Subject: New remote-controlled robot for next autumn

Hello,

We need a humanoid toy robot with a dart launcher on its shoulder, and a handheld remote. Children should see it stride across a hard floor, swing its arms, talk, light its eyes and shoot. It should also react to a hand held in front of its chest. We plan 100,000 sets a year.

To suit our cartons it can be up to 400 mm tall and 280 mm wide, and the set, with remote and charging lead, may weigh 1.1 kg. We want at least 0.15 m/s on hard floors, and it must stand on an 8° slope facing up or down. The arms should lift forward by 80° or more under power, each hand should hold a 2 g dart, and head, elbows and wrists can be posed by hand. Children will force the arms, and that must not break anything.

Three darts come in the pack, but the launcher should take at least four. We want a shot within a second of the command and a flight of 1.5 m. EN 71-1 applies, and it asks for suction darts of at least 57 mm.

The robot runs for an hour on one 3.7 V lithium cell, charged from a 5 V USB port. The remote takes AAA cells and needs at least 16 direct commands. Its battery cover must need a tool, and its screws must not come loose from it.

The set must cost us under 16 euros ex works. We are a toy maker with our own toolroom, plastics and rubber moulding, metal pressing, turning, wire work, painting and final assembly. Regular suppliers do castings, electronics, textiles, packaging and small motors.

Please send us a concept that we can tool.

Regards,
Product manager, action toys

## Design

**Loads behind the wish list**

1. Of the 1.1 kg I allow 1 kg for the robot, so 10 N. An 8° slope asks for 10 × sin 8° = 1.4 N of push. In a stride one leg may carry all 10 N. The other hard load is a child's hand on an arm.

**Striding without falling over**

2. *The feet drive, and the legs follow.* Powered hips would have to move the weight over a 28 mm step: 10 N × 28 mm = 0.28 N m, twice what the shoulder drive below gives. They would also add motors and a balance problem. Stiff legs on a wheeled base are cheaper, but don't stride. So each foot is a small cart, and driving the feet in turn makes the steps. The cost limit decides this: two motors do the walking.

3. *Parallelogram legs.* Two acetal links per leg, 135 mm long and 18 mm apart, keep the trunk upright over flat soles. Lugs on the links end the stride at 12° each way (135 × sin 12° = 28 mm). Two toothed rockers send one leg back as the other advances. The hip rods run through a glass-filled nylon crosspiece. With 10 N on one leg, 25.8 mm outside the trunk's clamp, the two rods see up to 258 N mm. Even if one 4 mm steel rod took all of it, that would be 258 / 6.3 = 41 MPa.

4. *Foot drive.* A 130-size motor turns 26 mm wheels through two stages of 10 to 38 teeth and a last one of 16 to 32, 29 to 1. At 9,000 rpm that gives 0.42 m/s, and about 0.32 m/s at rated torque, a quarter of stall. That is with both feet running; driven in turn, they carry the trunk at half that speed, 0.16 m/s. With 10 to 38 teeth in the last stage too, the drive would be 55 to 1, and the robot would stride at only 0.08 m/s. Torque is 0.001 × 29 × 0.73 = 0.021 N m, or 1.6 N at the tread, so the torque of one foot is just enough for the slope.

5. *Heel skid.* The drive axle lies 30 mm behind the trunk's centre and the toe rollers 42 mm in front. Facing uphill, the weight can pass the axle. A skid 16 mm behind it, 0.6 mm off the floor, catches the robot after about 2°.

**Arms that a child will force**

6. *Shoulder.* The same motor and pinion, with four stages of 10 to 38 teeth, give 208 to 1 and 0.14 N m. An arm of about 70 g, centred 60 mm from the axis, needs 0.04 N m, and a dart adds 0.003.

7. *Slip clutch.* A rigid drive would pass a child's pull straight to the teeth. A ramp-toothed plate under a coil spring lets go at an estimated 0.17 N m. The motor's current is limited to 0.43 A, which gives 0.15 N m, so by these estimates only a hand makes it slip. At the slip the last pinion carries 170 / 9.5 = 18 N. With a 4.6 mm face and a form factor of 0.22, its root sees 18 / (4.6 × 0.5 × 0.22) = 36 MPa. The 2 mm face of the other wheels would give 82 MPa, over acetal's yield of about 65.

8. *Posed joints.* Elbows, wrists, neck and dome are plain plastic journals. Clamped faces hold the elbows and O-rings hold the rest. They need no motors, which again serves the cost.

**Five shots from one spring**

9. *Drum.* Separate tubes would need a spring, a striker and a release for each dart. A turning drum with five bores needs one of each. A cam on its rear rim draws the striker back 7 mm and drops it behind each bore. The spring has 0.5 mm wire, nine active coils and a free length of 32 mm. It pushes with 6.1 N cocked and 3.2 N at the stop, so a shot has 4.7 N × 7 mm = 0.03 J.

10. *Launcher drive.* A 15 rpm gearmotor turns the 72° between bores in 0.8 s. Cocking takes 6.1 N × 7.3 mm / 0.87 rad = 0.05 N m before friction and an estimated 0.11 with it, against 0.12 rated, too close for an estimate. The drum's own clutch, five springy jaws, yields at an estimated 0.19.

11. *Darts.* They are 58 mm long, with a soft cup moulded over a PP shaft. Each bore ends in a 1.4 by 4 mm slit that passes the dart's flat tail, so a stick or a nail thicker than 1.4 mm doesn't reach the striker.

**Commands, gestures and current**

12. *Infrared.* A radio link would still need a sensor for the hand at the chest. One infrared receiver between two emitters does both jobs.

13. *Cell.* With a 55 to 1 foot drive, play would take an estimated 0.5 A, and 600 mAh would last 1.2 h. At 29 to 1 the foot motors draw more for the same push, and the hour allows 0.6 A on average. With every motor at its limit and the speaker, lamps and electronics on, the draw is 2 × 0.61 + 2 × 0.43 + 0.5 + 0.37 = 2.95 A, so the cell and its plugs, 3 A types, have almost no reserve until the shoulders' current limit is lowered.

14. *Cables.* Each foot and shoulder motor has its own pair of wires. The foot leads run down close to the leg's pivots. The black hose from backpack to launcher carries three wires. The lamps' lead carries the cell's plus, so at the main board it has a plug that fits no motor socket.

15. *Remote.* Twenty silicone keys with carbon pills press straight on a board, over two AAA cells. The door's screws are waisted, so that they stay in it.

**Skins for 100,000 a year**

16. Injection moulding suits the volume and the sculpted shapes. Most shells are ABS with 1.8 mm walls, 1.5° of draft on the skins and 0.6° on bosses and ribs. They part so that the halves pull straight, and only the dome needs slides. Colour comes from separate cemented plates; only the silver pieces are sprayed. Feet and shins are the same on both legs, which saves moulds.

**Making**

- ABS: shells, armour, drum, buttons. PC: visor, dome, sensor windows.
- Acetal: most gears, links, wheels, striker. PA6: pinions, axle gears, gear cases, couplings.
- TPE: tyres and dart cups. Silicone: keypad, compression moulded.
- Axles and hip rods: cold headed in steps, so that hubs stop on shoulders, and knurled where they carry torque.
- Springs coiled; battery contacts stamped from phosphor bronze.
- Bought: motors, cell, speaker, switches, plugs, pins, screws, O-rings. Four circuit boards are reflow soldered, then their through-hole sockets and contacts by hand.

**Assembly and service**

1. Fit plates, windows, buttons and main board into the trunk's front.
2. Fill the gearboxes and close each foot round its drive, rollers and links.
3. Close the crosspiece round the rockers, add the inner thighs and the feet, press the hip rods through in a jig, then close thighs and shins.
4. Build arms and head, lay them and the legs into the trunk's front, and plug them in.
5. Close the trunk with its back, which carries the cell.
6. Screw on the backpack's front, lay in the launcher, and close the backpack.
7. Load the darts, build the remote, and run every motor and the speaker.

To change the robot's cell, the backpack comes off first: 14 screws in all.

**Check against the brief**

- Height 400 mm: met, 347 over the dome, and below 370 with an arm raised and bent.
- Width 280 mm: met, about 251 at most, with the thumbs turned outward.
- Set 1.1 kg: met on an estimate of 920 g.
- 0.15 m/s: met at rated torque when it rolls on both feet, about 0.32; not shown when it strides, 0.32 / 2 = 0.16, since one foot stands while the other moves. The stride is to be tested, as any rolling back of the standing foot would cost speed; the feet would then need a brake.
- 8° slope: to be tested; at 29 to 1 the foot drive holds about half as firmly at rest as it would at 55 to 1. The two motors' friction must hold 1.4 N × 13 mm / 29 = 0.6 N mm, or that brake is needed; the centre of gravity is to be worked out.
- Arms 80°: met, 90° forward.
- Talking and lit eyes: speaker and lamp board are in the head; loudness and brightness to be tested.
- 2 g dart in the hand: torque met; the grip is to be tested.
- Posing by hand: met for head, elbows and wrists; holding friction to be tested.
- Forced arms: clutch slip to be tested. At the ends of the swing it can't help, so the coupling's key must be worked out for a child's pull.
- Four darts: met, five bores, with three darts packed.
- Shot within 1 s: met, about 0.2 s. The drum parks with the striker cocked and drops it after less than 20° of turn; a full cycle takes 0.8 s at 15 rpm.
- 1.5 m flight: to be tested.
- EN 71-1: dart length met at 58 mm; the rest to be tested.
- One hour on 3.7 V: to be tested; the cell allows 0.6 A on average, and play takes more than the 0.5 A estimated for a 55 to 1 foot drive. One foot motor at rated torque takes 0.4 A alone, so the average must be worked out, and the cell enlarged if it is too small.
- USB charging: met, by a 5 V lead.
- Hand at the chest: range to be tested.
- AAA cells, 16 commands, captive screws: met, with two cells, 20 keys and a cover that only a screwdriver opens.
- 16 euros: not costed yet, which must be done before tooling. Passive legs, shared gears, hand-posed joints and the single striker serve it.

One trade-off, and three points that stay open:

- The foot's gear case clears the floor by only 1.4 mm and its skid by 0.6 mm, so carpet is out.
- The launcher depends on grease: cocked dry, its clutch would slip. It needs a stronger gearmotor and clutch, or a softer spring if the flight allows.
- The arm's clutch slips only 0.02 N m above the motor's limit. Larger shunts must widen that gap.
- The foot and shoulder motors and the speaker share one kind of plug, so the final test must catch a swap until they get different ones.

design.py (build123d, millimetres) builds the pieces and their assembly, and ends with product, the parts list, where each made piece names the folder of its shop programs. Its other words: bodies: what moves as one, the first standing still; joins: how the copies of a body hold; joints: a tree, each at 0 in the pose drawn; stops: copies that meet at the end of a range; loops: pins that close a linkage; couples: gears, screws, belts and cables; followers: pushed along until they touch; rolls: how it runs on the floor; springs: their two ends; cables: drawn only; order: each copy with the way it comes from, and how far; show: about six seconds of the product at work; along: threaded on before the wire is fixed; beside: lies by the product; limbs: a latch, tab or flap that bends as part of its piece; yearly: how many are made in a year; spec: the ratings, loads, sizes and flows of such a product; drives: what moves each axis; tools: tool points with their payload. Part 1 of 4:

FILE: design.py
"""Infrared humanoid toy robot with a shoulder dart launcher, and its remote control."""

import math
from bisect import bisect
from collections import namedtuple
from functools import cache
from itertools import accumulate

from build123d import *


FRONT, BACK = -1, 1
SIDES = LEFT, RIGHT = 1, -1  # the robot's own sides, along x
FAR = 120  # past every wall

# Mouldings
WALL = 1.8
RIB = 1.2
DRAFT = math.tan(math.radians(1.5))
FINE_DRAFT = math.tan(math.radians(0.6))  # bosses, ribs and bores
SIDE_DRAFT = math.tan(math.radians(5))  # end faces of rounds that lie in the parting
PLAY = 0.25  # on the diameter of a moulded journal
TIGHT = 0.04  # on the diameter of a press fit; where it carries torque, the shaft is knurled as well
GAP = 0.15  # under an armour plate
ARMOUR = 2.4
PEG_D, PEG_PLAY, PEG_LENGTH = 3.2, 0.06, 4.5
SLOT_TRAVEL = 0.4  # by which a slot for a second peg or pin is longer than wide
LINE_WIDTH, LINE_DEPTH = 1, 0.45  # panel lines
CORD, GROOVE_WIDTH, GROOVE_DEPTH = 1, 1.3, 0.7  # O-rings brake the neck and the wrists

# Tapping screws 2.6 x 8 close the shells, 2.3 hold the works
BOSS_D, PILOT_D = 5.4, 2
TUBE_D, WELL_D, SHANK_HOLE = 7.8, 5.5, 2.8
SPIGOT, SEAT = 1.2, 1.6
SMALL_BOSS_D, SMALL_PILOT_D, SMALL_HOLE = 4.8, 1.8, 2.5

# Legs: axes as (y, z)
LEG_X = 42
HIP, KNEE, ANKLE = (6, 169), (-2, 118), (9, 40)
LINK_PITCH, LINK_LENGTH = 18, 135
STRIDE = 12
FRONT_ROD = (HIP[0] - LINK_PITCH, HIP[1])
FOOT_PINS = [(y, HIP[1] - LINK_LENGTH) for y, _ in (FRONT_ROD, HIP)]
PELVIS_Y = HIP[0] - LINK_PITCH / 2

# Arms: the shoulder axes meet on the trunk's centre line; (along the axis, above it)
SHOULDER_Z, SHOULDER_TILT = 256, 8
SHOULDER_RANGE = (-20, 90)
ELBOW, ARM_SPLAY = (74, -54), 9
ELBOW_TRAVEL = 60
ELBOW_BEND = {LEFT: 24, RIGHT: 16}
WRIST_Z = -47
WRIST_TURN = {LEFT: 35, RIGHT: 0}

# Head and launcher
NECK_Z, NECK_D, NECK_TURN = 277, 22, 30
EAR_Z = 309
POD_AT, POD_PITCH = (-54, 3, 313), 5

# ---------------------------------------------------------------- features
# An outline lies square to its axis: (y, z) for "x", (x, z) for "y", (x, y) for "z". A third number rounds that corner.


def spot(axis, at, level):
    a, b = at[:2]
    return Vector({"x": (level, a, b), "y": (a, level, b), "z": (a, b, level)}[axis])


def polar(r, angle, centre=(0, 0)):
    return (centre[0] + r * math.cos(math.radians(angle)), centre[1] + r * math.sin(math.radians(angle)))


def heading(a, b):
    return math.degrees(math.atan2(b[1] - a[1], b[0] - a[0]))


def flipped(outline):
    return [(-a, *rest) for a, *rest in reversed(outline)]


def both(half):
    """A symmetric outline from its half at plus."""
    return [*half, *flipped(half)]


def pair(*places):
    return [(s * a, b) for a, b in places for s in SIDES]


def oblong(a0, a1, b0, b1, r=0):
    return [(a0, b0, r), (a1, b0, r), (a1, b1, r), (a0, b1, r)]


def oval(at, d):
    """A slot along the first axis, which takes up the scatter of a pin's distance from its fellow."""
    half = (d + SLOT_TRAVEL) / 2
    return shifted(oblong(-half, half, -d / 2, d / 2, d / 2), at)


def wedge(r0, r1, a0, a1, centre=(0, 0)):
    steps = max(1, round(abs(a1 - a0) / 20))
    angles = [a0 + (a1 - a0) * k / steps for k in range(steps + 1)]
    return [polar(r1, a, centre) for a in angles] + [polar(r0, a, centre) for a in reversed(angles)]


def hull(circles):
    """The outline round circles (a, b, r), given anticlockwise."""
    runs = [heading(p, q) - math.degrees(math.acos((p[2] - q[2]) / math.dist(p[:2], q[:2]))) for p, q in zip(circles, circles[1:] + circles[:1])]
    outline = []
    for k, (a, b, r) in enumerate(circles):
        sweep = (runs[k] - runs[k - 1]) % 360
        steps = math.ceil(sweep / 100)
        outline += [(*polar(r / math.cos(math.radians(sweep / steps / 2)), runs[k - 1] + sweep * (i + 0.5) / steps, (a, b)), r) for i in range(steps)]
    return outline


def beside(path, by):
    """An open path moved to its right."""
    ways = [heading(a, b) for a, b in zip(path, path[1:])]
    turns = [(a, (b - a + 180) % 360 - 180) for a, b in zip(ways[:1] + ways, ways + ways[-1:])]
    return [polar(by / math.cos(math.radians(t / 2)), a + t / 2 - 90, p) for p, (a, t) in zip(path, turns)]


def strip(path, width):
    return beside(path, width / 2) + beside(path, -width / 2)[::-1]


def grown(outline, by):
    ring = [outline[-1], *outline, outline[0]]
    sense = math.copysign(1, sum(p[0] * q[1] - q[0] * p[1] for p, q in zip(ring, ring[1:-1])))
    out = []
    for a, p, b, q in zip(ring, outline, ring[2:], beside(ring, by * sense)[1:-1]):
        convex = sense * math.sin(math.radians(heading(p, b) - heading(a, p))) > 0
        out.append((*q, max(p[2] + (by if convex else -by), 0.2) if len(p) > 2 and p[2] else 0))
    return out


def contour(axis, outline, level):
    corners = []
    for a, p, b in zip([outline[-1], *outline], outline, [*outline[1:], outline[0]]):
        r, way = p[2] if len(p) > 2 else 0, heading(a, p)
        turn = (heading(p, b) - way + 180) % 360 - 180
        back, sag = r * math.tan(math.radians(abs(turn) / 2)), r / math.cos(math.radians(turn / 2)) - r
        arc = [polar(-back, way, p), polar(sag, way + turn / 2 + math.copysign(90, turn), p), polar(back, way + turn, p)] if r else [p]
        corners.append([spot(axis, q, level) for q in arc])
    edges = []
    for corner, following in zip(corners, corners[1:] + corners[:1]):
        if len(corner) == 3:
            edges.append(Edge.make_three_point_arc(*corner))
        if (following[0] - corner[-1]).length > 1e-6:
            edges.append(Edge.make_line(corner[-1], following[0]))
    return Wire(edges)


def stack(axis, outline, levels):
    """A solid through the outline at each (level, how much larger)."""
    return Solid.make_loft([contour(axis, grown(outline, by), level) for level, by in levels], ruled=True)


def prism(axis, outline, start, end, draft=0):
    """The outline extruded along the axis; it grows toward the end by draft."""
    if draft:
        return stack(axis, outline, [(start, 0), (end, draft * abs(end - start))])
    return Solid.extrude(Face(contour(axis, outline, start)), spot(axis, (0, 0), end - start))


def turned(axis, at, steps):
    """A solid of revolution through each (level, diameter)."""
    points = [(0, steps[0][0]), *((d / 2, level) for level, d in steps), (0, steps[-1][0])]
    face = Face(Wire.make_polygon([spot(axis, polar(r, 37, at), level) for r, level in points]))
    return Solid.revolve(face, 360, Axis(spot(axis, at, 0), spot(axis, (0, 0), 1)))


def post(axis, at, start, end, d, draft=0):
    return turned(axis, at, [(start, d), (end, d + 2 * draft * abs(end - start))])


def pin(axis, at, root, tip, d, lead=0.4):
    """A drafted pin with a lead-in at its tip."""
    end = d - 2 * FINE_DRAFT * abs(tip - root)
    return turned(axis, at, [(root, d), (tip - math.copysign(lead, tip - root), end), (tip, end - 2 * lead)])


def bore(axis, at, mouth, floor, d, lead=0.3, draft=FINE_DRAFT):
    """A hole with a lead-in at its mouth."""
    way = math.copysign(1, floor - mouth)
    return turned(axis, at, [(mouth - 0.1 * way, d + 2 * lead + 0.2), (mouth + lead * way, d), (floor, d - 2 * draft * abs(floor - mouth))])


def flange(axis, at, start, end, root_d, rim_d):
    """A collar that thins toward its rim, so that it leaves the mould sideways."""
    thinning = math.copysign((rim_d - root_d) / 2 * SIDE_DRAFT, end - start)
    return turned(axis, at, [(start, root_d), (start + thinning, rim_d), (end - thinning, rim_d), (end, root_d)])


def ring_groove(level, d):
    """For an O-ring, in a journal along z; its flanks open, so that it leaves the mould sideways."""
    half = [(d / 2 - GROOVE_DEPTH, GROOVE_WIDTH / 2 - 0.05), (d / 2 + 0.1, GROOVE_WIDTH / 2 + 0.05)]
    section = [(r, level + h) for r, h in half] + [(r, level - h) for r, h in reversed(half)]
    return Solid.revolve(Face(contour("y", section, 0)), 360, Axis.Z)


def block(x0, x1, y0, y1, z0, z1):
    return Solid.make_box(abs(x1 - x0), abs(y1 - y0), abs(z1 - z0), Plane((min(x0, x1), min(y0, y1), min(z0, z1))))


def slab(axis, start, end):
    return prism(axis, oblong(-500, 500, -500, 500), start, end)


def join(*solids):
    add(list(solids))


def cut(*solids):
    add(list(solids), mode=Mode.SUBTRACT)


def common(a, b):
    return Compound(a.intersect(b).solids())


# ---------------------------------------------------------------- sculpted skins


def evenly(points, measure, count):
    """count + 1 points along a fine run of points, at even steps of the measure."""
    run = [0, *accumulate(measure)]
    spots = [(min(bisect(run, s := run[-1] * k / count), len(points) - 1), s) for k in range(count + 1)]
    return [tuple(u + (v - u) * (s - run[i - 1]) / (run[i] - run[i - 1]) for u, v in zip(points[i - 1], points[i])) for i, s in spots]


def paces(curve, bend):
    """The steps along a plane curve, counted longer where it bends."""
    ways = [math.radians(heading(a, b)) for a, b in zip(curve, curve[1:])]
    return [math.hypot(math.dist(a, b), bend * ((w - v + math.pi) % math.tau - math.pi)) for a, b, v, w in zip(curve, curve[1:], ways[:1] + ways, ways)]


class Skin:
    """The smooth outside of a link, in two halves that part at mid.
    axes: along, across, pull. A row is (along, across from, to, pull from, to, fullness, place of the crown); fullness 2 is an ellipse and 6 nearly square, a pair if the two sides differ.
    An end is (depth, fullness) for a dome, (radius, 0) for a flat, or None. A swell is (side, along, across, half length, half width, height)."""

    def __init__(self, axes, rows, start=None, end=None, mid=0, swells=()):
        self.axes, self.pull, self.mid, self.ends, self.swells = axes, axes[2], mid, (start, end), swells
        self.rows = [(*r[:5], *(r[5] if isinstance(r[5], tuple) else (r[5], r[5])), r[6] if len(r) > 6 else (r[1] + r[2]) / 2) for r in rows]

    def row(self, s):
        rows = self.rows
        rates = [[(v - u) / (b[0] - a[0]) for u, v in zip(a, b)] for a, b in zip(rows, rows[1:])]
        slopes = [rates[0], *([2 * p * q / (p + q) if p * q > 0 else 0 for p, q in zip(a, b)] for a, b in zip(rates, rates[1:])), rates[-1]]
        k = min(max(bisect([r[0] for r in rows], s) - 1, 0), len(rows) - 2)
        h = rows[k + 1][0] - rows[k][0]
        t = (s - rows[k][0]) / h
        return [(1 + 2 * t) * (1 - t) ** 2 * a + t * (1 - t) ** 2 * h * p + t * t * (3 - 2 * t) * b + t * t * (t - 1) * h * q
                for a, b, p, q in zip(rows[k], rows[k + 1], slopes[k], slopes[k + 1])]

    def closing(self, how, tip, way):
        """The rows of a closed end, from its tip inward."""
        depth, power = how
        for k in range(60):
            f = math.sin(math.radians(1.5 * k))
            f = 0.15 + 0.85 * f if power else f
            r = self.row(tip + way * depth * (1 - (1 - f ** (power or 2)) ** (1 / (power or 2))))
            towards = (r[7], r[7], self.mid, self.mid)
            yield (r[0], *(c + (v - c) * f if power else v + math.copysign(depth * (1 - f), c - v) for v, c in zip(r[1:5], towards)), *r[5:])

    @cache
    def stations(self):
        (start, end), first, last = self.ends, self.rows[0][0], self.rows[-1][0]
        a, b = first + (start[0] if start else 0), last - (end[0] if end else 0)
        fine = [*(self.closing(start, first, 1) if start else ()), *(self.row(a + (b - a) * k / 200) for k in range(201)), *(list(self.closing(end, last, -1))[::-1] if end else ())]
        measure = paces([(r[0], (r[2] - r[1] + r[4] - r[3]) / 4) for r in fine], 9)
        return evenly(fine, measure, min(max(round(sum(measure) / 4), 20), 44))

    @cache
    def net(self, side):
        """Points on one half, with their outward normals."""
        first, last = self.rows[0][0], self.rows[-1][0]
        net = []
        for s, v0, v1, w0, w1, n0, n1, crown in self.stations():
            high, curve = abs((w1 if side > 0 else w0) - self.mid), []
            for k in range(241):
                c, r = -math.cos(math.pi * k / 240), math.sin(math.pi * k / 240)
                half, n = (crown - v0, n0) if c < 0 else (v1 - crown, n1)
                size = (abs(c) ** n + abs(r) ** n) ** (-1 / n)
                curve.append((crown + (half - min(DRAFT * high, half / 4) * r * size) * c * size, high * r * size))
            line = []
            for v, w in evenly(curve, paces(curve, (v1 - v0 + 2 * high) / 14), 24):
                rise = sum(h * max(1 - ((s - a) / la) ** 2 - ((v - b) / lb) ** 2, 0) ** 2 for on, a, b, la, lb, h in self.swells if on == side)
                place = dict(zip(self.axes, (s - DRAFT * w * (2 * s - first - last) / (last - first), v, self.mid + side * (w + rise * w / high))))
                line.append(Vector(place["x"], place["y"], place["z"]))
            net.append(line)
        near = lambda k, n: (max(k - 1, 0), min(k + 1, n - 1))
        normals = [[(net[i1][j] - net[i0][j]).cross(line[j1] - line[j0]).normalized() for j in range(25) for j0, j1 in [near(j, 25)]]
                   for i, line in enumerate(net) for i0, i1 in [near(i, len(net))]]
        sense = math.copysign(1, normals[len(net) // 2][12].dot(spot(self.pull, (0, 0), side)))
        return net, [[n * sense for n in line] for line in normals]

    @cache
    def __call__(self, side, wall=0):
        """One half as a solid, smaller by wall; it runs a little past the parting."""
        net, normals = self.net(side)
        sections = []
        for i, line in enumerate(net):
            points = [p - n * wall for p, n in zip(line, normals[i])]
            down = spot(self.pull, (0, 0), -side)
            points = [points[0] * 2 - points[1] + down * 0.2, *points, points[-1] * 2 - points[-2] + down * 0.2]
            if i in (0, len(net) - 1):
                normal = (points[13] - points[0]).cross(points[-1] - points[0]).normalized()
                points = [p - normal * (p - points[0]).dot(normal) for p in points]
            sections.append(Wire([Edge.make_spline(points, parameters=list(range(27))), Edge.make_line(points[-1], points[0])]))
        return Solid.make_loft(sections)

    def reach(self, side, at, wall=0):
        """The level at which a line along the pull leaves that half."""
        way = spot(self.pull, (0, 0), side)
        return side * max(p.dot(way) for p, _ in self(side, wall).find_intersection_points(Axis(spot(self.pull, at, self.mid), way)))

    def through(self, side, outline, start=0, draft=-FINE_DRAFT):
        """The outline, or a circle (a, b, d), from start beyond the parting right through that half."""
        levels = (self.mid + side * start, self.mid + side * (max(abs(w - self.mid) for r in self.rows for w in r[3:5]) + 9))
        return post(self.pull, outline, *levels, outline[2], draft) if isinstance(outline, tuple) else prism(self.pull, outline, *levels, draft)

    def relief(self, side, outline, height, start=-0.1):
        return common(self(side, -height), self.through(side, outline, start))

    def sunk(self, side, outlines, depth, start=3):
        return Compound([self.through(side, o, start, 0) for o in outlines]).cut(self(side, depth))

    def lines(self, side, paths, start=3):
        return self.sunk(side, [strip(p, LINE_WIDTH) for p in paths], LINE_DEPTH, start)

    def plate(self, side, outline, thickness, pegs, start=0):
        """Armour that lies on the skin, with the pegs that are cemented into it."""
        join(self.relief(side, outline, GAP + thickness, start))
        cut(self(side, -GAP))
        self.pegs(side, pegs, thickness)

    def pegs(self, side, pegs, thickness):
        pins = [pin(self.pull, at, level + side * 2 * PEG_LENGTH, level - side * PEG_LENGTH, PEG_D) for at in pegs for level in [self.reach(side, at)]]
        join(common(Compound(pins), self(side, -GAP - thickness / 2)))

    def peg_holes(self, side, pegs, play=PEG_PLAY):
        return [post(self.pull, at, level + side * 2 * PEG_LENGTH, level - side * (PEG_LENGTH + 1), PEG_D + play, -FINE_DRAFT) for at in pegs for level in [self.reach(side, at)]]


class Parted:
    """The parting of a shell whose form is not a lofted skin."""

    def __init__(self, form, pull, mid=0):
        self.form, self.pull, self.mid = form, pull, mid

    def reach(self, side, at, wall=0):
        way = spot(self.pull, (0, 0), side)
        return side * max(p.dot(way) for p, _ in self.form(side, wall).find_intersection_points(Axis(spot(self.pull, at, self.mid), way)))


@cache
def outside(form, skin, side, depth):
    """All that lies beyond a level in a half shell's wall."""
    return slab(skin.pull, skin.mid, skin.mid + side * 2 * FAR).cut(form(side, depth))


def hollow(form, skin, side, *inner, wall=WALL):
    """Trims the part at its parting, shells it, and stands bosses and ribs in it."""
    cut(slab(skin.pull, skin.mid, skin.mid - side * FAR))
    cut(form(side, wall))
    if inner:
        standing = inner[0].fuse(*inner[1:]) if len(inner) > 1 else inner[0]
        join(standing.cut(outside(form, skin, side, wall / 2)))


class Screws:
    """The screws (a, b, level at which tube and boss meet) that close a shell from its head side; each boss is a spigot in its tube.
    A pilot is such a pair without a screw."""

    def __init__(self, skin, head, places, pilots=()):
        self.skin, self.axis, self.head = skin, skin.pull, head
        self.places, self.pilots = ([(p[:2], p[2] if len(p) > 2 else skin.mid) for p in spots] for spots in (places, pilots))

    def bosses(self, side):
        end = self.skin.mid + side * 60
        if side == self.head:
            return [post(self.axis, at, level, end, TUBE_D, FINE_DRAFT) for at, level in self.places + self.pilots]
        return [turned(self.axis, at, [(level - side * SPIGOT, BOSS_D - 0.8), (level - side * (SPIGOT - 0.35), BOSS_D - 0.1),
                                       (end, BOSS_D + 2 * FINE_DRAFT * abs(end - level))]) for at, level in self.places + self.pilots]

    def holes(self, side):
        room = lambda at, level: side * (self.skin.reach(side, at, WALL) - level)
        if side == self.head:
            steps = [(-0.1, WELL_D), (SPIGOT, WELL_D), (SPIGOT, SHANK_HOLE), (SPIGOT + SEAT, SHANK_HOLE), (SPIGOT + SEAT, WELL_D), (FAR, WELL_D + 2 * FINE_DRAFT * FAR)]
            blind = [bore(self.axis, at, level, level + side * (room(at, level) - 4), WELL_D) for at, level in self.pilots]
            return [turned(self.axis, at, [(level + side * h, d) for h, d in steps]) for at, level in self.places] + blind
        depth = lambda at, level: min(max(room(at, level) - 0.6, 6.2), 12)
        return [bore(self.axis, at, level - side * SPIGOT, level + side * depth(at, level), PILOT_D) for at, level in self.places + self.pilots]

    def seats(self):
        return [seated(self.axis, at, level + self.head * (SPIGOT + SEAT), self.head) for at, level in self.places]


def seated(axis, at, level, way):
    """The place of a round piece whose own z runs along the axis."""
    return Location(Plane(spot(axis, at, level), x_dir=spot(axis, (1, 0), 0), z_dir=spot(axis, (0, 0), way)))


def mirrored(part):
    with BuildPart() as other:
        add(mirror(part, Plane.YZ, mode=Mode.PRIVATE))
    return other.part

# ---------------------------------------------------------------- the outer shapes
# Trunk rows: z, x from, to, y from, to
TRUNK = Skin("zxy", [
    (187, -39, 39, -28, 25, 2.7),
    (198, -39, 39, -29, 26, 2.7),
    (208, -37, 37, -29, 26, 2.7),
    (218, -39, 39, -32, 27, 2.7),
    (229, -45, 45, -36, 29, 2.8),
    (242, -49, 49, -38, 30, 2.9),
    (256, -49, 49, -38, 30, 3),
    (269, -47, 47, -34, 30, 3.2),
    (279, -46, 46, -27, 27, 3.6),
    (287, -44, 44, -18, 23, 4)], start=(3, 0), end=(3, 0),
    swells=[(FRONT, 249, x, 23, 24, 4) for x in (-27, 27)] + [(FRONT, 231, 0, 24, 20, 3)])
CROTCH = Skin("zxy", [
    (155, -11, 11, -17, 13, 5),
    (162, -16, 16, -23, 18, 6),
    (174, -16, 16, -26, 21, 7),
    (194, -16, 16, -26.5, 22, 7)], start=(3, 0))
COLLAR = both([(20, NECK_Z), (28, 289), (28, 300)])

HEAD = Skin("zxy", [
    (278, -14, 14, -28, 14, 2.3),
    (286, -20, 20, -33, 18, 2.3),
    (297, -24, 24, -35, 23, 2.5),
    (309, -25, 25, -34, 27, 2.6),
    (320, -25, 25, -33, 27, 2.4),
    (340, -25, 25, -31, 27, 2.2)], start=(3, 0), end=(24, 2))

# Shoulder rows: along its axis, below and above it, y from, to, fullness
SHOULDER = Skin("xzy", [
    (49.5, -26, 20, -19, 19, 2.3),
    (62, -29, 22.5, -21, 21, 2.4),
    (85, -30, 19, -22, 22, 2.4)], start=(8, 0), end=(22, 2.4))

# Limb rows: z, y from, to, x from, to, fullness (front, rear), y of the crown
FOREARM = Skin("zyx", [
    (WRIST_Z, -15, 15, -17, 17, 3.2),
    (-33, -15, 15, -17, 17, 3.2),
    (-18, -17, 17, -19, 19, 3.4),
    (-3, -17, 19, -20, 20, 3.6),
    (9, -15, 18, -20, 20, 3.6),
    (18, -9, 15, -18, 18, 3.6)], start=(3, 0), end=(4, 0))
THIGH = Skin("zyx", [
    (104, -22, 16, 25, 59, 4),
    (114, -25, 15.5, 25, 59, 4),
    (124, -30, 16, 22, 59, (4, 3)),
    (137, -32, 20, 16.5, 58, (3.6, 2.6)),
    (150, -32, 23, 13, 57, (3.4, 2.5)),
    (162, -31, 24, 17, 54, (3.8, 2.8)),
    (173, -28, 24, 17.5, 52, (3.8, 3)),
    (185, -23, 24, 17.5, 49, 3.4, 5)], end=(15, 2.5), mid=39)
SHIN = Skin("zyx", [
    (24, -33, 42, -29, 29, 3, 8),
    (38, -31, 40, -28, 28, 3, 8),
    (49, -26, 36, -26, 26, 3, 7),
    (63, -23, 30, -22.5, 22.5, 3, 5),
    (79, -26, 33, -25, 25, (2.5, 2.4), 9),
    (93, -33, 35, -29, 29, (2, 2.4), 14),
    (103, -35.5, 31, -25, 25, (2.4, 2.5), 11),
    (113, -35.5, 24, -21.5, 21.5, (3, 3.4), 2),
    (132, -34, 22, -21.5, 21.5, (3, 4), 0)])
# Foot rows: y, z from, to, x from, to, fullness (sole, upper), z of the widest line
FOOT = Skin("yzx", [
    (-62, 0, 32, -35, 35, (2.2, 2.1), 10),
    (-54, 2, 32, -35, 35, (2.6, 2.1), 10),
    (-32, 2.5, 34, -34, 34, (3.6, 2.2), 10),
    (-18, 2.5, 34, -33, 33, (4, 2.7), 11),
    (4, 2.5, 31.5, -31, 31, (4.4, 3.4), 11),
    (30, 2.5, 31, -29, 29, (4.4, 3.8), 11),
    (48, 2.5, 28, -28, 28, (4.4, 3.6), 11)], start=(32, 2), end=(14, 2.8))
INSTEP = Skin("zyx", [
    (18, -27, 39, -25, 25, 2.8, 8),
    (30, -24, 37, -24.5, 24.5, 2.8, 8),
    (40, -22.6, 34, -23.5, 23.5, 2.8, 8),
    (49, -21, 30, -21, 21, 2.8, 8)], end=(3, 0))

# ---------------------------------------------------------------- gearboxes
# In a gearbox, z runs along the pins from the floor under the gears, and the output stands at the origin.
MODULE, PINION_TEETH, WHEEL_TEETH, SHIFT, BACKLASH = 0.5, 10, 38, 0.3, 0.1
CENTRES = MODULE * (PINION_TEETH + WHEEL_TEETH) / 2
AXLE_TEETH = (16, 32)  # pinion and wheel of a foot's last stage, on the same centres; 10 to 38 would halve the striding speed
FACE, LAST_FACE, PINION_FACE, LAYER, END_PLAY, FIRST_LAYER = 2, 2.4, 2.8, 2.6, 0.2, 0.5
WIDE_FACE, OUTPUT_RECESS_D = 4.4, 14.5  # the shoulder's last stage bears the clutch's torque; its wheel is cored out round the hub
GEAR_PIN_D, PIN_PLAY = 2, 0.15  # teeth and pins are greased
AXLE_D, GEAR_SEAT_D, AXLE_BODY_D = 2.5, 3, 3.6  # the steps of an axle: under the wheels, under the gear, and between them
CASE_WALL, CASE_R, CASE_PARTING, LID_FACE, LID_LOW = 1.2, 11.6, 3.7, 5.1, 6.2
MOTOR_D, MOTOR_FLATS, MOTOR_LENGTH, MOTOR_FACE = 20, 15, 25, -1.4  # 130-size can
MOTOR_SHAFT_D, MOTOR_SHAFT, MOTOR_TAG, MOTOR_TAGS = 2, 6.5, 2.5, (7.6, -7.6)
MOTOR_RPM, MOTOR_RATED, MOTOR_STALL, STAGE_YIELD = 9000, 0.001, 0.004, 0.9  # at 3.7 V, N m
IDLE_AMPS, STALL_AMPS, CHOP_VOLTS = 0.1, 1.3, 0.2  # a bridge chops its motor's current at that voltage on its shunt
CRUSH_RIB, CRUSH_END, CRUSH_ANGLES = 1, MOTOR_FACE - 3, (55, 125, 235, 305)
PINION_HUB_D, PINION_CAP = 3.8, 0.7
CUP_END = MOTOR_FACE - MOTOR_LENGTH - 0.1 - CASE_WALL
OUTPUT_HUB_D, OUTPUT_D, OUTPUT_FLATS, OUTPUT_STEM_D = 10, 8, 5.2, 6


class Train:
    """A spur train: its axes from the output to the motor, the ears of its case, its pins, which are shut in between case and lid,
    its motor's shunt in ohms, and the face and the teeth (pinion, wheel) of its last stage."""

    def __init__(self, axes, ears, output_bore, pin_length, shunt, last_face=LAST_FACE, last_teeth=(PINION_TEETH, WHEEL_TEETH)):
        self.axes, self.ears, self.output_bore, self.pin_length, self.stages = axes, ears, output_bore, pin_length, len(axes) - 1
        self.shunt, self.amps = shunt, CHOP_VOLTS / shunt
        self.motor, self.pins = axes[-1], sorted(set(axes[1:-1]))
        self.teeth = [last_teeth] + [(PINION_TEETH, WHEEL_TEETH)] * (self.stages - 1)
        self.steps = [many / few for few, many in self.teeth]
        self.ratio = math.prod(self.steps)
        self.wider = last_face - LAST_FACE
        self.top = FIRST_LAYER + LAYER * (self.stages - 1) + FACE + 0.7 + self.wider
        self.pin_foot = self.top + CASE_WALL - 0.4 - pin_length
        self.phases = [0]
        for wheel, pinion, (few, many) in zip(axes, axes[1:], self.teeth):
            way = heading(pinion, wheel)
            self.phases.append(way - (180 - many * (way + 180 - self.phases[-1])) / few)

    def level(self, k):
        return FIRST_LAYER + LAYER * max(self.stages - 1 - k, 0)

    def gear(self, k):
        """The place of the gear k stages before the output."""
        return Pos(*self.axes[k], self.level(k)) * Rot(0, 0, self.phases[k])

    def outline(self, last):
        """Round the gears, from the output to that axis."""
        return hull([(*at, CASE_R) for at in ((0, 0), last, *(self.pins[:1] if last[1] else ()))])


FOOT_RISE = 3.4
FOOT_RUN = math.sqrt(CENTRES**2 - FOOT_RISE**2)
FOOT_TRAIN = Train([(0, 0), *((FOOT_RUN + k * CENTRES, FOOT_RISE) for k in range(3))], [(50, 1), (8, 16.8)], GEAR_SEAT_D + PIN_PLAY, 12, 0.33, last_teeth=AXLE_TEETH)
ARM_TRAIN = Train([(0, 0), (CENTRES, 0), (0, 0), (CENTRES, 0), (2 * CENTRES, 0)], [(8, 14.2), (19, -14.2)], OUTPUT_HUB_D + PLAY, 16, 0.47, WIDE_FACE)


def teeth(count, module, shift, z0, z1, backlash=BACKLASH, only=None, phase=0):
    """Involute teeth, 20 degrees; the first one points along x."""
    r = module * count / 2
    base, tip, root = r * math.cos(math.radians(20)), r + module * (1 + shift), r - module * (1.25 - shift)
    involute = lambda radius: math.tan(a := math.acos(min(base / radius, 1))) - a
    half = lambda radius: math.degrees((module * (math.pi / 2 + 2 * shift * math.tan(math.radians(20))) - backlash / 2) / (2 * r) + involute(r) - involute(radius))
    foot = max(base, root)
    edges, last, first = [], None, None
    for k in only or range(count):
        at = lambda radius, side: Vector(*polar(radius, phase + 360 * k / count + side * half(radius)), z0)
        if last is not None:
            edges.append(Edge.make_line(last, at(root, -1)))
        first, last = at(root, -1) if first is None else first, at(root, 1)
        edges += [Edge.make_three_point_arc(*(at(x, side) for x in (foot, 0.6 * foot + 0.4 * tip, tip))) for side in (-1, 1)]
        edges.append(Edge.make_line(at(tip, -1), at(tip, 1)))
        if root < base:
            edges += [Edge.make_line(at(root, side), at(base, side)) for side in (-1, 1)]
    closing = [last, Vector(0, 0, z0), first] if only else [last, first]
    edges += [Edge.make_line(a, b) for a, b in zip(closing, closing[1:])]
    return Solid.extrude(Face(Wire(edges)), (0, 0, z1 - z0))


def flatted(at, d, flats, start, end, draft=0):
    """A round along z with two flats, square to x."""
    return common(post("z", at, start, end, d, draft), prism("z", shifted(oblong(-flats / 2, flats / 2, -d, d), at), start, end, draft))


def shifted(outline, by):
    return [(a + by[0], b + by[1], *rest) for a, b, *rest in outline]


def motor_body(at, more, start, end, draft=0):
    return flatted(at, MOTOR_D + 2 * more, MOTOR_FLATS + 2 * more, start, end, draft)


def crush_ribs(at):
    """Four short ribs that take up the cup's draft and centre the motor's face, each with a lead-in."""
    crest = (MOTOR_D - TIGHT) / 2
    side = [(crest, CRUSH_END - 0.5), (crest + 0.8, CRUSH_END - 0.5), (crest + 0.8, 0), (crest + 0.45, 0), (crest, MOTOR_FACE)]
    return [Pos(*at) * Rot(0, 0, a) * prism("y", side, -CRUSH_RIB / 2, CRUSH_RIB / 2) for a in CRUSH_ANGLES]


def motor_vents(at):
    """Slots in the cup, through which the mould forms the ends of the crush ribs."""
    return [prism("z", strip([polar(MOTOR_D / 2 + r, a, at) for r in (-0.15, 3)], 2.4), CRUSH_END, CUP_END - 1, FINE_DRAFT) for a in CRUSH_ANGLES]


@cache
def make_pinion():
    """It is pressed on until the shaft's end meets its cap."""
    end = MOTOR_FACE + MOTOR_SHAFT - FIRST_LAYER
    with BuildPart() as pinion:
        join(teeth(PINION_TEETH, MODULE, SHIFT, -0.1, PINION_FACE), turned("z", (0, 0), [(1, PINION_HUB_D), (end, PINION_HUB_D - 0.1), (end + PINION_CAP, PINION_HUB_D - 1)]))
        cut(bore("z", (0, 0), -0.1, end, MOTOR_SHAFT_D - TIGHT, draft=0))
    return pinion.part


def compound_gear(longer, pinion=PINION_TEETH):
    with BuildPart() as gear:
        join(teeth(WHEEL_TEETH, MODULE, -SHIFT, 0, FACE), teeth(pinion, MODULE, SHIFT, FACE / 2, 2 * LAYER - END_PLAY + longer))
        cut(bore("z", (0, 0), 0, FAR, GEAR_PIN_D + PIN_PLAY, draft=0))
    return gear.part


@cache
def make_compound_gear():
    return compound_gear(0)


@cache
def make_foot_compound_gear():
    """Its pinion drives the axle gear."""
    return compound_gear(0, AXLE_TEETH[0])


@cache
def make_long_compound_gear():
    """Its pinion drives the shoulder's output gear."""
    return compound_gear(ARM_TRAIN.wider)


@cache
def make_axle_gear():
    with BuildPart() as gear:
        join(teeth(AXLE_TEETH[1], MODULE, -SHIFT, 0, LAST_FACE), post("z", (0, 0), FACE / 2, FACE + 0.5, 6.4))
        cut(bore("z", (0, 0), 0, FAR, GEAR_SEAT_D - TIGHT, draft=0))
    return gear.part


def gear_case(train):
    """The deep half: it takes the motor in a cup, whose floor passes plug and wires, and the gears on their pins."""
    outline, tapped = train.outline(train.motor), train is ARM_TRAIN
    cup = motor_body(train.motor, CASE_WALL + 0.15, -0.5, CUP_END, -FINE_DRAFT)
    rests = {at: train.level(k) - END_PLAY for k, at in enumerate(train.axes) if at in train.pins}
    with BuildPart() as case:
        join(prism("z", outline, CASE_PARTING, -CASE_WALL, -FINE_DRAFT), common(cup, turned("z", train.motor, [(0, 30), (CUP_END + 4.7, 30), (CUP_END, MOTOR_D + 0.6)])))
        join(*(post("z", at, CASE_PARTING, -3.6 if tapped else -CASE_WALL, 6.4, -FINE_DRAFT) for at in train.ears), *(post("z", at, 0, train.pin_foot - 1, 4.6) for at in train.pins))
        cut(prism("z", grown(outline, -CASE_WALL), CASE_PARTING, 0, -FINE_DRAFT))
        join(*(post("z", at, -0.5, level, 4) for at, level in rests.items()))
        cut(motor_body(train.motor, 0.02, CUP_END + CASE_WALL, 0.01, FINE_DRAFT), post("z", train.motor, CUP_END - 1, CUP_END + 2, 10.1))
        cut(prism("z", hull([(train.motor[0], train.motor[1] + y, 1.3) for y in MOTOR_TAGS]), CUP_END - 1, CUP_END + 2))
        join(*crush_ribs(train.motor))
        cut(*motor_vents(train.motor))
        cut(*(bore("z", at, level, train.pin_foot, GEAR_PIN_D - TIGHT, draft=0) for at, level in rests.items()))
        cut(*(bore("z", at, CASE_PARTING, -4, SMALL_PILOT_D if tapped else SMALL_HOLE + 0.1) for at in train.ears))
        if not tapped:
            join(post("z", (0, 0), -0.5, -3.2, AXLE_BODY_D + 3, -FINE_DRAFT))
            cut(bore("z", (0, 0), 0, -FAR, AXLE_BODY_D + PIN_PLAY, draft=0))
    return case.part


def gear_lid(train):
    """The shallow half: two posts hold the motor down, and two pilots find the case."""
    outline, dome, roof, low = train.outline(train.motor), train.outline(train.pins[-1]), train.top + CASE_WALL, LID_LOW
    with BuildPart() as lid:
        join(prism("z", outline, CASE_PARTING, low + CASE_WALL, -FINE_DRAFT), prism("z", grown(dome, -0.1), low, roof, -FINE_DRAFT))
        join(*(post("z", at, CASE_PARTING, LID_FACE, 6.4) for at in train.ears))
        cut(prism("z", grown(outline, -CASE_WALL), CASE_PARTING, low, -FINE_DRAFT), prism("z", grown(dome, -CASE_WALL - 0.1), low - 0.1, train.top, -FINE_DRAFT))
        for at in train.pins[-2 if train is FOOT_TRAIN else -1:]:
            face = train.level(train.axes.index(at)) + 2 * LAYER + train.wider
            join(post("z", at, face, roof + 0.6, 4.4, FINE_DRAFT if face < train.top - 1 else 0))
            cut(bore("z", at, face, roof - 0.15, GEAR_PIN_D + PIN_PLAY))
        join(*(post("z", (train.motor[0] + 3.5, train.motor[1] + s * 6), MOTOR_FACE + 0.05, low + 0.5, 2.6, FINE_DRAFT) for s in SIDES))
        join(*(prism("z", wedge(CASE_R - CASE_WALL - 1.4, CASE_R - CASE_WALL - 0.15, a - 8, a + 8, train.motor), CASE_PARTING - 1.5, low + 0.5, FINE_DRAFT) for a in (-25, 25)))
        join(*(prism("z", wedge(CASE_R - CASE_WALL - 1, CASE_R - 0.6, a - 7.5, a + 7.5, train.motor), CASE_PARTING, low + 0.5) for a in (-25, 25)))
        join(post("z", (0, 0), train.top + 0.5, roof + (1.2 if train is ARM_TRAIN else 0.6), train.output_bore + 2.8))
        cut(bore("z", (0, 0), train.top, FAR, train.output_bore, draft=0), *(post("z", at, 0, FAR, SMALL_HOLE) for at in train.ears))
    return lid.part


@cache
def make_foot_gear_case():
    return gear_case(FOOT_TRAIN)


@cache
def make_foot_gear_lid():
    return gear_lid(FOOT_TRAIN)


@cache
def make_arm_gear_case():
    return gear_case(ARM_TRAIN)


@cache
def make_arm_gear_lid():
    return gear_lid(ARM_TRAIN)


@cache
def make_motor_can():
    with BuildPart() as can:
        join(motor_body((0, 0), 0, -MOTOR_LENGTH, 0), post("z", (0, 0), -MOTOR_LENGTH - 2, -1, 10), post("z", (0, 0), -1, 1.6, 6))
        join(*(block(-0.8, 0.8, y - 0.15, y + 0.15, -MOTOR_LENGTH - MOTOR_TAG, -1) for y in MOTOR_TAGS))
        cut(post("z", (0, 0), -MOTOR_LENGTH, 2, MOTOR_SHAFT_D + 0.06))
    return can.part


def dowel_steps(d, length, start):
    return [(start, d - 0.4), (start + 0.2, d), (start + length - 0.2, d), (start + length, d - 0.4)]


def dowel_pin(d, length, start=0):
    with BuildPart() as dowel:
        join(turned("z", (0, 0), dowel_steps(d, length, start)))
    return dowel.part


@cache
def make_motor_shaft():
    return dowel_pin(MOTOR_SHAFT_D, MOTOR_LENGTH + MOTOR_SHAFT - 0.1, 0.1 - MOTOR_LENGTH)


@cache
def make_foot_gear_pin():
    return dowel_pin(GEAR_PIN_D, FOOT_TRAIN.pin_length)


@cache
def make_arm_gear_pin():
    return dowel_pin(GEAR_PIN_D, ARM_TRAIN.pin_length)

# ---------------------------------------------------------------- feet
WHEEL_D, WHEEL_WIDTH, WHEEL_X, TYRE, TYRE_STRETCH, TYRE_RIDGE, TYRE_CROWN = 26, 6, 15, 2, 0.3, 0.4, 4
ROLLER_D, ROLLER_X = 14, 8
AXLE, ROLLER = (30, WHEEL_D / 2), (-42, ROLLER_D / 2)
DRIVE_AXLE_LENGTH, ROLLER_AXLE_LENGTH, AXLE_BEARER = 50, 42, WHEEL_X + WHEEL_WIDTH + 0.4
SKID_CLEAR = 0.6  # above the floor
HEEL_SKID = [(44.4, 8), (45.2, SKID_CLEAR, 0.9), (47.4, SKID_CLEAR, 0.9), (47.4, 8)]  # catches the robot when it rocks back on its wheels
FOOT_DRIVE = Location(Plane((-4.5, *AXLE), x_dir=(0, -1, 0), z_dir=(-1, 0, 0)))
LINK_THICK, LINK_WIDTH, LINK_PIN_D, LINK_PIN = 6, 8, 3, 16
LINK_PLAY = 0.12  # in the greased eyes and tubes of the parallelogram, whose core pins are ground and have no draft
LINK_PIN_SLIP, LINK_PIN_LEAD = 0.1, 0.3  # in the foot's right half
JOURNAL_D = 8
ANKLE_FLAT = 23
INSTEP_BAND = [(-42, 46), (-40, 26), (-31, 19), (-14, 17), (2, 15), (22, 17), (22, 21), (2, 21), (-7, 27), (-9, 40), (-20, 43.5), (-24, 46)]
INSTEP_PEGS = [(-35, 26), (-14, 22)]
INSTEP_PANEL, INSTEP_STEPS = [(-40.2, 38.5), (-39.2, 27), (-21, 27), (-21, 38.5)], ((17, 0.5), (9, 1))  # half width and height of each step


@cache
def foot_form(side, wall):
    ankle = INSTEP(side, wall).cut(post("x", ANKLE, side * (ANKLE_FLAT - wall), side * FAR, 24 + 2 * wall))
    return FOOT(side, wall).fuse(ankle)


FOOT_SCREWS = Screws(Parted(foot_form, "x"), -1, [(-28.5, 12.5), (24, 41)])


def foot_windows(side):
    """For the gearbox, the wheels, the rollers and the links."""
    return [
        prism("x", oblong(AXLE[0] - 39, AXLE[0], -5, 9), side * (WHEEL_X - 0.4 if side == RIGHT else 1), -side, FINE_DRAFT),
        prism("x", oblong(AXLE[0] - 13, AXLE[0] + 12, -5, 9), side * (WHEEL_X + WHEEL_WIDTH + 0.8), -side, FINE_DRAFT),
        prism("x", oblong(ROLLER[0] - 8, ROLLER[0] + 8, -5, 11), side * (ROLLER_X + WHEEL_WIDTH + 0.3), -side, FINE_DRAFT),
        prism("x", oblong(FOOT_PINS[0][0] - 7.4, FOOT_PINS[1][0] + 10, 45.2, 60), side * 5, -side, FINE_DRAFT),
    ]


def link_pin_seats(side):
    """Both pins are pressed into the left half; the right half slips over them, with a round hole in front and a slot behind."""
    mouth, floor = side * (LINK_THICK / 2 + 0.2), side * LINK_PIN / 2
    if side == LEFT:
        return [bore("x", at, mouth, floor, LINK_PIN_D - TIGHT, draft=0) for at in FOOT_PINS]
    (front, rear), d, lead, floor = FOOT_PINS, LINK_PIN_D + LINK_PIN_SLIP, LINK_PIN_LEAD, floor + side * 0.3
    slot = stack("x", oval(rear, d), [(mouth - side * 0.1, lead + 0.1), (mouth + side * lead, 0), (floor, 0)])
    return [bore("x", front, mouth, floor, d, lead, draft=0), slot]


def foot_half(side):
    ears = [(FOOT_DRIVE * Pos(*at, -CASE_WALL)).position for at in FOOT_TRAIN.ears] if side == LEFT else []
    bearer = [(ROLLER[0] - 2.6, -2), (ROLLER[0] + 2.6, -2), (ROLLER[0] + 2.6, ROLLER[1] + 2.6, 2), (ROLLER[0] - 2.6, ROLLER[1] + 2.6, 2)]
    inner = FOOT_SCREWS.bosses(side) + [post("x", at, side * (LINK_THICK / 2 + 0.2), side * 50, 6, FINE_DRAFT) for at in FOOT_PINS]
    inner += [prism("x", bearer, side * (ROLLER_X + WHEEL_WIDTH - 1), side * 50, FINE_DRAFT), post("x", ANKLE, side * (ANKLE_FLAT - 4), side * 50, JOURNAL_D + 3, FINE_DRAFT)]
    inner += [post("x", AXLE, side * AXLE_BEARER, side * 50, AXLE_D + 3.6, FINE_DRAFT)]
    inner += [prism("x", oblong(y - RIB / 2, y + RIB / 2, z, 52), side * 5.6, side * 50, FINE_DRAFT) for y, z in FOOT_PINS]  # these webs hang the pins' posts from the instep
    inner += [post("x", (p.Y, p.Z), p.X, 50, SMALL_BOSS_D, FINE_DRAFT) for p in ears]
    inner += [prism("x", strip([(p.Y, p.Z), FOOT_SCREWS.places[1][0]], RIB), 0, 50, FINE_DRAFT) for p in ears[1:]]  # braces the post over the axle
    with BuildPart() as foot:
        join(foot_form(side, 0))
        join(common(FOOT(side, -1.2), prism("x", oblong(-62.6, -50, 5.5, 17), -side * 0.1, side * 12, -DRAFT)))  # toe bumper
        join(prism("x", HEEL_SKID, -side * 0.1, side * 10, -FINE_DRAFT))
        hollow(foot_form, FOOT, side, *inner)
        cut(*foot_windows(side), *(bore("x", (p.Y, p.Z), p.X, p.X + 12, SMALL_PILOT_D) for p in ears))
        cut(*link_pin_seats(side))
        cut(bore("x", ROLLER, side * (ROLLER_X + WHEEL_WIDTH + 0.3), side * (ROLLER_AXLE_LENGTH / 2 + 0.5), AXLE_D + PLAY),
            bore("x", AXLE, side * AXLE_BEARER, side * (DRIVE_AXLE_LENGTH / 2 + 0.6), AXLE_D + PIN_PLAY, draft=0),
            bore("x", ANKLE, side * ANKLE_FLAT, side * (ANKLE_FLAT - 4.5), JOURNAL_D + PLAY))
        cut(FOOT.lines(side, [[(-50, 11), (-30, 10), (40, 10)]], start=WHEEL_X))  # welt
        cut(*FOOT_SCREWS.holes(side), *FOOT.peg_holes(side, INSTEP_PEGS))
    return foot.part


@cache
def make_foot_left_half():
    return foot_half(LEFT)


@cache
def make_foot_right_half():
    return foot_half(RIGHT)


@cache
def make_instep_left_half():
    with BuildPart() as instep:
        join(common(foot_form(LEFT, -GAP - 1.1), FOOT.through(LEFT, INSTEP_BAND, 0.05)))
        join(*(common(foot_form(LEFT, -GAP - 1.1 - high), prism("x", grown(INSTEP_PANEL, -high), 0.05, half, -FINE_DRAFT)) for half, high in INSTEP_STEPS))
        cut(foot_form(LEFT, -GAP))
        FOOT.pegs(LEFT, INSTEP_PEGS, 1.1)
    return instep.part


@cache
def make_instep_right_half():
    return mirrored(make_instep_left_half())


def hub_stop(face, way, seat_d, body_d):
    """The cone on which a hub's lead-in stops, as (level, diameter) steps; the hub runs from its face along way."""
    return sorted([(face + way * 0.3, seat_d), (face + way * (0.3 - (body_d - seat_d) / 2), body_d)])


def stepped_axle(length, *hubs):
    ends = dowel_steps(AXLE_D, length, -length / 2)
    return [*ends[:2], *(step for hub in hubs for step in hub_stop(*hub)), *ends[2:]]


AXLE_GEAR_X = (FOOT_DRIVE * FOOT_TRAIN.gear(0)).position.X
DRIVE_AXLE = stepped_axle(DRIVE_AXLE_LENGTH, (-WHEEL_X, -1, AXLE_D, GEAR_SEAT_D), (AXLE_GEAR_X, -1, GEAR_SEAT_D, AXLE_BODY_D), (WHEEL_X, 1, AXLE_D, AXLE_BODY_D))
ROLLER_AXLE = stepped_axle(ROLLER_AXLE_LENGTH, *((s * ROLLER_X, s, AXLE_D, AXLE_BODY_D) for s in (-1, 1)))


@cache
def make_drive_axle():
    """Its greased ends run in the foot's halves, and carry the robot; the gearbox rides on its middle."""
    with BuildPart() as axle:
        join(turned("z", (0, 0), DRIVE_AXLE))
    return axle.part


@cache
def make_roller_axle():
    with BuildPart() as axle:
        join(turned("z", (0, 0), ROLLER_AXLE))
    return axle.part


def dished(d, rim):
    """A wheel with a hub, a middle web and a rim."""
    with BuildPart() as wheel:
        join(turned("z", (0, 0), [(0, d - 0.8), (0.4, d - 0.06), (WHEEL_WIDTH / 2, d), (WHEEL_WIDTH - 0.4, d - 0.06), (WHEEL_WIDTH, d - 0.8)]))
        for face, web in ((0, WHEEL_WIDTH / 2 - 0.8), (WHEEL_WIDTH, WHEEL_WIDTH / 2 + 0.8)):
            cut(post("z", (0, 0), face, web, d - 2 * rim, -DRAFT).cut(post("z", (0, 0), face, web, 5.4, DRAFT)))
        cut(bore("z", (0, 0), 0, FAR, AXLE_D - TIGHT, draft=0))
    return wheel.part


@cache
def make_wheel():
    """The ridge beds into the soft tyre, and keeps it on."""
    d, middle = WHEEL_D - 2 * TYRE, WHEEL_WIDTH / 2
    with BuildPart() as wheel:
        join(dished(d, 1.5), turned("z", (0, 0), [(middle - 0.75, d - 0.4), (middle, d + 2 * TYRE_RIDGE), (middle + 0.75, d - 0.4)]).cut(post("z", (0, 0), 0, FAR, d - 2)))
    return wheel.part


@cache
def make_roller():
    return dished(ROLLER_D, 1.5)


@cache
def make_tyre():
    """The tread is crowned, so that its shoulder clears the heel's round wall."""
    with BuildPart() as tyre:
        with Locations((0, 0, WHEEL_WIDTH / 2)):
            Torus(WHEEL_D / 2 - TYRE_CROWN, TYRE_CROWN)
            Cylinder(WHEEL_D, WHEEL_WIDTH, mode=Mode.INTERSECT)
        cut(post("z", (0, 0), -1, FAR, WHEEL_D - 2 * TYRE - TYRE_STRETCH))
    return tyre.part

# ---------------------------------------------------------------- shins and knees
SHIN_SCREWS = Screws(SHIN, -1, [(-3.2, 80, -6), (25, 92), (22, 62)], pilots=[(-24.5, 99)])
KNEE_FLAT, KNEE_STUD_D = 17.4, 4.4
SHIN_PROFILE = [(-45, 43), (-22, 45, 6), (-7, 38, 3), (-1, 28, 8), (19, 28, 8), (26, 39, 3), (50, 40), (50, 107), (13, 109, 2), (8, 129, 9), (-12, 129, 9), (-14, 112, 2), (-45, 112)]
# The knee guards and insteps part on the leg's seam
KNEE_GUARD = [(-45, 85), (-28, 86), (-23, 95), (3, 109, 3), (10, 118, 8), (4, 129, 7), (-9, 129, 7), (-16, 117, 2), (-26, 112, 2), (-32, 122, 1), (-45, 122)]
KNEE_PEGS = [(-19, 106)]
KNEE_PAD = [(-45, 91), (-30, 91), (-27.5, 97), (-29, 109), (-34, 117), (-45, 117)]


def shin_half(side):
    journals = ((ANKLE, ANKLE_FLAT), (KNEE, KNEE_FLAT))
    inner = SHIN_SCREWS.bosses(side)
    for at, flat in journals:
        inner += [post("x", at, side * (flat + 0.2), side * 40, JOURNAL_D + 3, FINE_DRAFT), pin("x", at, side * (flat + 0.3), side * (flat - 3.8), JOURNAL_D)]
    with BuildPart() as shin:
        join(common(SHIN(side), SHIN.through(side, SHIN_PROFILE, -1)))
        join(SHIN.relief(side, (*ANKLE, 20), 1.4, 8))  # ankle disc
        join(common(SHIN(side, -1.5), prism("x", [(-40, 44.5), (-40, 60), (-20, 60), (-20, 45.6)], -side * 0.1, side * 7, -DRAFT)))  # tongue
        hollow(SHIN, SHIN, side, *inner)
        cut(SHIN.lines(side, [[(-17, 50), (-13, 63), (-14, 80), (-18, 90)]]), SHIN.sunk(side, [(*ANKLE, 11)], -0.5))
        cut(*(post("x", at, side * (flat - 2), side * 40, KNEE_STUD_D + PEG_PLAY, FINE_DRAFT) for at, flat in journals))
        cut(*SHIN_SCREWS.holes(side), *SHIN.peg_holes(side, KNEE_PEGS))
    return shin.part


@cache
def make_shin_left_half():
    return shin_half(LEFT)


@cache
def make_shin_right_half():
    return shin_half(RIGHT)


@cache
def make_knee_guard_left_half():
    with BuildPart() as guard:
        SHIN.plate(LEFT, KNEE_GUARD, 2, KNEE_PEGS, start=0.05)
        join(SHIN.relief(LEFT, KNEE_PAD, 3.3, 0.05).cut(SHIN(LEFT, -1)))
        join(SHIN.relief(LEFT, (*KNEE, 15), 3.2, 8).cut(SHIN(LEFT, -1)))
        join(post("x", KNEE, KNEE_FLAT - 1.8, SHIN.reach(LEFT, KNEE) + 1.5, KNEE_STUD_D, FINE_DRAFT))
        cut(post("x", KNEE, KNEE_FLAT, 40, 2.2, FINE_DRAFT))
    return guard.part


@cache
def make_knee_guard_right_half():
    return mirrored(make_knee_guard_left_half())


# ---------------------------------------------------------------- thighs and hips
THIGH_SCREWS = Screws(THIGH, 1, [(-3.4, 135, 47), (16, 155)], pilots=[(-22.5, 143)])
THIGH_END = [(-50, 108), (-14, 107), (8, 106), (40, 114), (40, 200), (-50, 200)]
THIGH_ARMOUR = [(-45, 133), (-27, 130, 2), (-12, 133, 3), (5, 146, 4), (6, 168, 4), (-3, 177, 2), (-15, 175, 2), (-22, 158, 2), (-28, 154, 1), (-45, 153)]
THIGH_LINE = [(-34, 127), (-24.5, 127), (-21, 140), (-20, 155)]
THIGH_PEGS, THIGH_ARMOUR_START = [(-13, 139), (-4, 161)], 2
HIP_TUBE_D, HUB_END = 8, LEG_X + LINK_THICK / 2 + 2
ROD_HEAD_D, ROD_HEAD = 5.6, 1.2  # the head is sunk in the guide link
ROD_NECK_D, ROD_D, ROD_TIP_D = 4.5, 4, 3.4  # under the guide link, the rocker and the stride link
STOP_AT, STOP_HIGH, STOP_REACH, STOP_THICK = -61, 10, 12.5, 5  # the links' lugs, which end the stride
LINK_BELLY = both([(LINK_THICK / 2, -LINK_LENGTH), (LINK_THICK / 2, -117), (5, -95), (5, -14), (LINK_THICK / 2, -6.5), (LINK_THICK / 2, 0)])  # from the front


@cache
def thigh_form(side, wall):
    face = LEG_X + side * (KNEE_FLAT - wall)
    return THIGH(side, wall).cut(post("x", KNEE, face, face + side * 20, 25 + 2 * wall, 0.4))


def hip_window():
    """Where the front tube of the crosspiece passes the inner wall."""
    return prism("x", wedge(7, LINK_PITCH + 4.9, 149, 210, HIP), THIGH.mid - 4, 0, FINE_DRAFT)


def thigh_half(side):
    inner = THIGH_SCREWS.bosses(side) + [post("x", KNEE, LEG_X + side * (KNEE_FLAT - 4), LEG_X + side * 30, JOURNAL_D + 3, FINE_DRAFT)]
    inner.append(post("x", HIP, LEG_X + side * (LINK_THICK / 2 + 0.25), LEG_X + side * 40, LINK_WIDTH + 3, FINE_DRAFT))
    with BuildPart() as thigh:
        join(common(thigh_form(side, 0), THIGH.through(side, THIGH_END, -1)))
        hollow(thigh_form, THIGH, side, *inner)
        cut(bore("x", KNEE, LEG_X + side * KNEE_FLAT, LEG_X + side * (KNEE_FLAT - 4.5), JOURNAL_D + PLAY))
        if side > 0:
            cut(bore("x", HIP, LEG_X + LINK_THICK / 2 + 0.25, HUB_END + 1.6, LINK_WIDTH + PLAY), *THIGH.peg_holes(side, THIGH_PEGS))
        else:
            cut(post("x", HIP, THIGH.mid, 0, HIP_TUBE_D + PLAY, FINE_DRAFT), hip_window())
        cut(THIGH.lines(side, [THIGH_LINE[:2] if side > 0 else THIGH_LINE], start=-0.1), *THIGH_SCREWS.holes(side))
    return thigh.part


@cache
def make_left_outer_thigh():
    return thigh_half(1)


@cache
def make_left_inner_thigh():
    return thigh_half(-1)


@cache
def make_right_outer_thigh():
    return mirrored(make_left_outer_thigh())


@cache
def make_right_inner_thigh():
    return mirrored(make_left_inner_thigh())


@cache
def make_left_thigh_armour():
    with BuildPart() as armour:
        THIGH.plate(1, THIGH_ARMOUR, ARMOUR, THIGH_PEGS, THIGH_ARMOUR_START)
        join(THIGH.relief(1, [(-23, 137), (-12, 138), (1, 149), (1, 167), (-11, 170), (-16, 155), (-23, 150)], ARMOUR + 1.2).cut(THIGH(1, -1)))
    return armour.part


@cache
def make_right_thigh_armour():
    return mirrored(make_left_thigh_armour())


def leg_link(hip_bore, toward, lugs):
    """A bar of the parallelogram, hanging from its hip eye at the origin; its lugs point toward the other bar."""
    r, half, hub = LINK_WIDTH / 2, LINK_THICK / 2, HUB_END - LEG_X
    with BuildPart() as link:
        join(common(stack("x", oblong(-r + 0.5, r - 0.5, -LINK_LENGTH, 0), [(-6, -0.12), (0, 0), (6, -0.12)]), prism("y", LINK_BELLY, -r, r)))
        eye = [(-half, LINK_WIDTH - 0.07), (0, LINK_WIDTH), (half, LINK_WIDTH - 0.07)]
        join(turned("x", (0, 0), [*eye, (hub - 0.5, LINK_WIDTH - 0.1), (hub, LINK_WIDTH - 0.9)]), turned("x", (0, -LINK_LENGTH), eye))
        for z in lugs:
            join(stack("x", oblong(*sorted((0, toward * STOP_REACH)), z - STOP_HIGH / 2, z + STOP_HIGH / 2), [(-STOP_THICK / 2, -0.03), (0, 0), (STOP_THICK / 2, -0.03)]))
        cut(*(prism("x", oblong(-r + 2.2, r - 2.2, -LINK_LENGTH + r + 1, -r - 1, 1), s * 1, s * 6, FINE_DRAFT) for s in SIDES))
        cut(bore("x", (0, 0), -half, FAR, hip_bore, draft=0), bore("x", (0, -LINK_LENGTH), -half, FAR, LINK_PIN_D + LINK_PLAY, draft=0))
    return link.part


@cache
def make_stride_link():
    return leg_link(ROD_TIP_D - TIGHT, BACK, [STOP_AT])


@cache
def make_guide_link():
    shift = LINK_PITCH * math.sin(math.radians(STRIDE))
    with BuildPart() as link:
        join(leg_link(ROD_NECK_D + LINK_PLAY, FRONT, [STOP_AT + s * (STOP_HIGH + shift) for s in (1, -1)]))
        cut(post("x", (0, 0), HUB_END - LEG_X - ROD_HEAD, HUB_END - LEG_X + 1, ROD_HEAD_D + PLAY, FINE_DRAFT))
    return link.part


@cache
def make_link_pin():
    return dowel_pin(LINK_PIN_D, LINK_PIN)


ROCKER_TEETH, ROCKER_FACE, ROCKER_HUB, ROCKER_HUB_D = 18, 15, 10, 8
ROD_LENGTH = 2 * HUB_END - ROD_HEAD + 0.2
ROD_MIDDLE = HUB_END - ROD_LENGTH
ROD_STEPS = [
    (-ROD_LENGTH, ROD_TIP_D - 0.8), (0.6 - ROD_LENGTH, ROD_TIP_D), *hub_stop(ROD_MIDDLE - LEG_X + LINK_THICK / 2, -1, ROD_TIP_D, ROD_D),
    *hub_stop(ROD_MIDDLE + ROCKER_HUB, -1, ROD_D, ROD_NECK_D),
    (-0.15, ROD_NECK_D), (0, ROD_NECK_D + 0.3), (0, ROD_HEAD_D), (ROD_HEAD - 0.3, ROD_HEAD_D), (ROD_HEAD, ROD_HEAD_D - 0.6)]


@cache
def make_hip_rod():
    """Each knurl passes freely through the bores before its own, and rocker and stride link stop on its shoulders."""
    with BuildPart() as rod:
        join(turned("z", (0, 0), ROD_STEPS))
    return rod.part


# The crosspiece and its two toothed rockers
FIN_THICK, FIN_R, FIN_HALF = 1.6, 7.1, 3  # while the rods are pressed in, a fork holds each rocker's lower fin plumb, and the soles stand on the same jig
CUP_R, CUP_X, CROTCH_X, CROSSPIECE_R = 9, 11.8, 16.2, 4.6
PELVIS_EARS, EAR_THICK = pair((LINK_PITCH / 2, CUP_R + 2.4)), 1.6
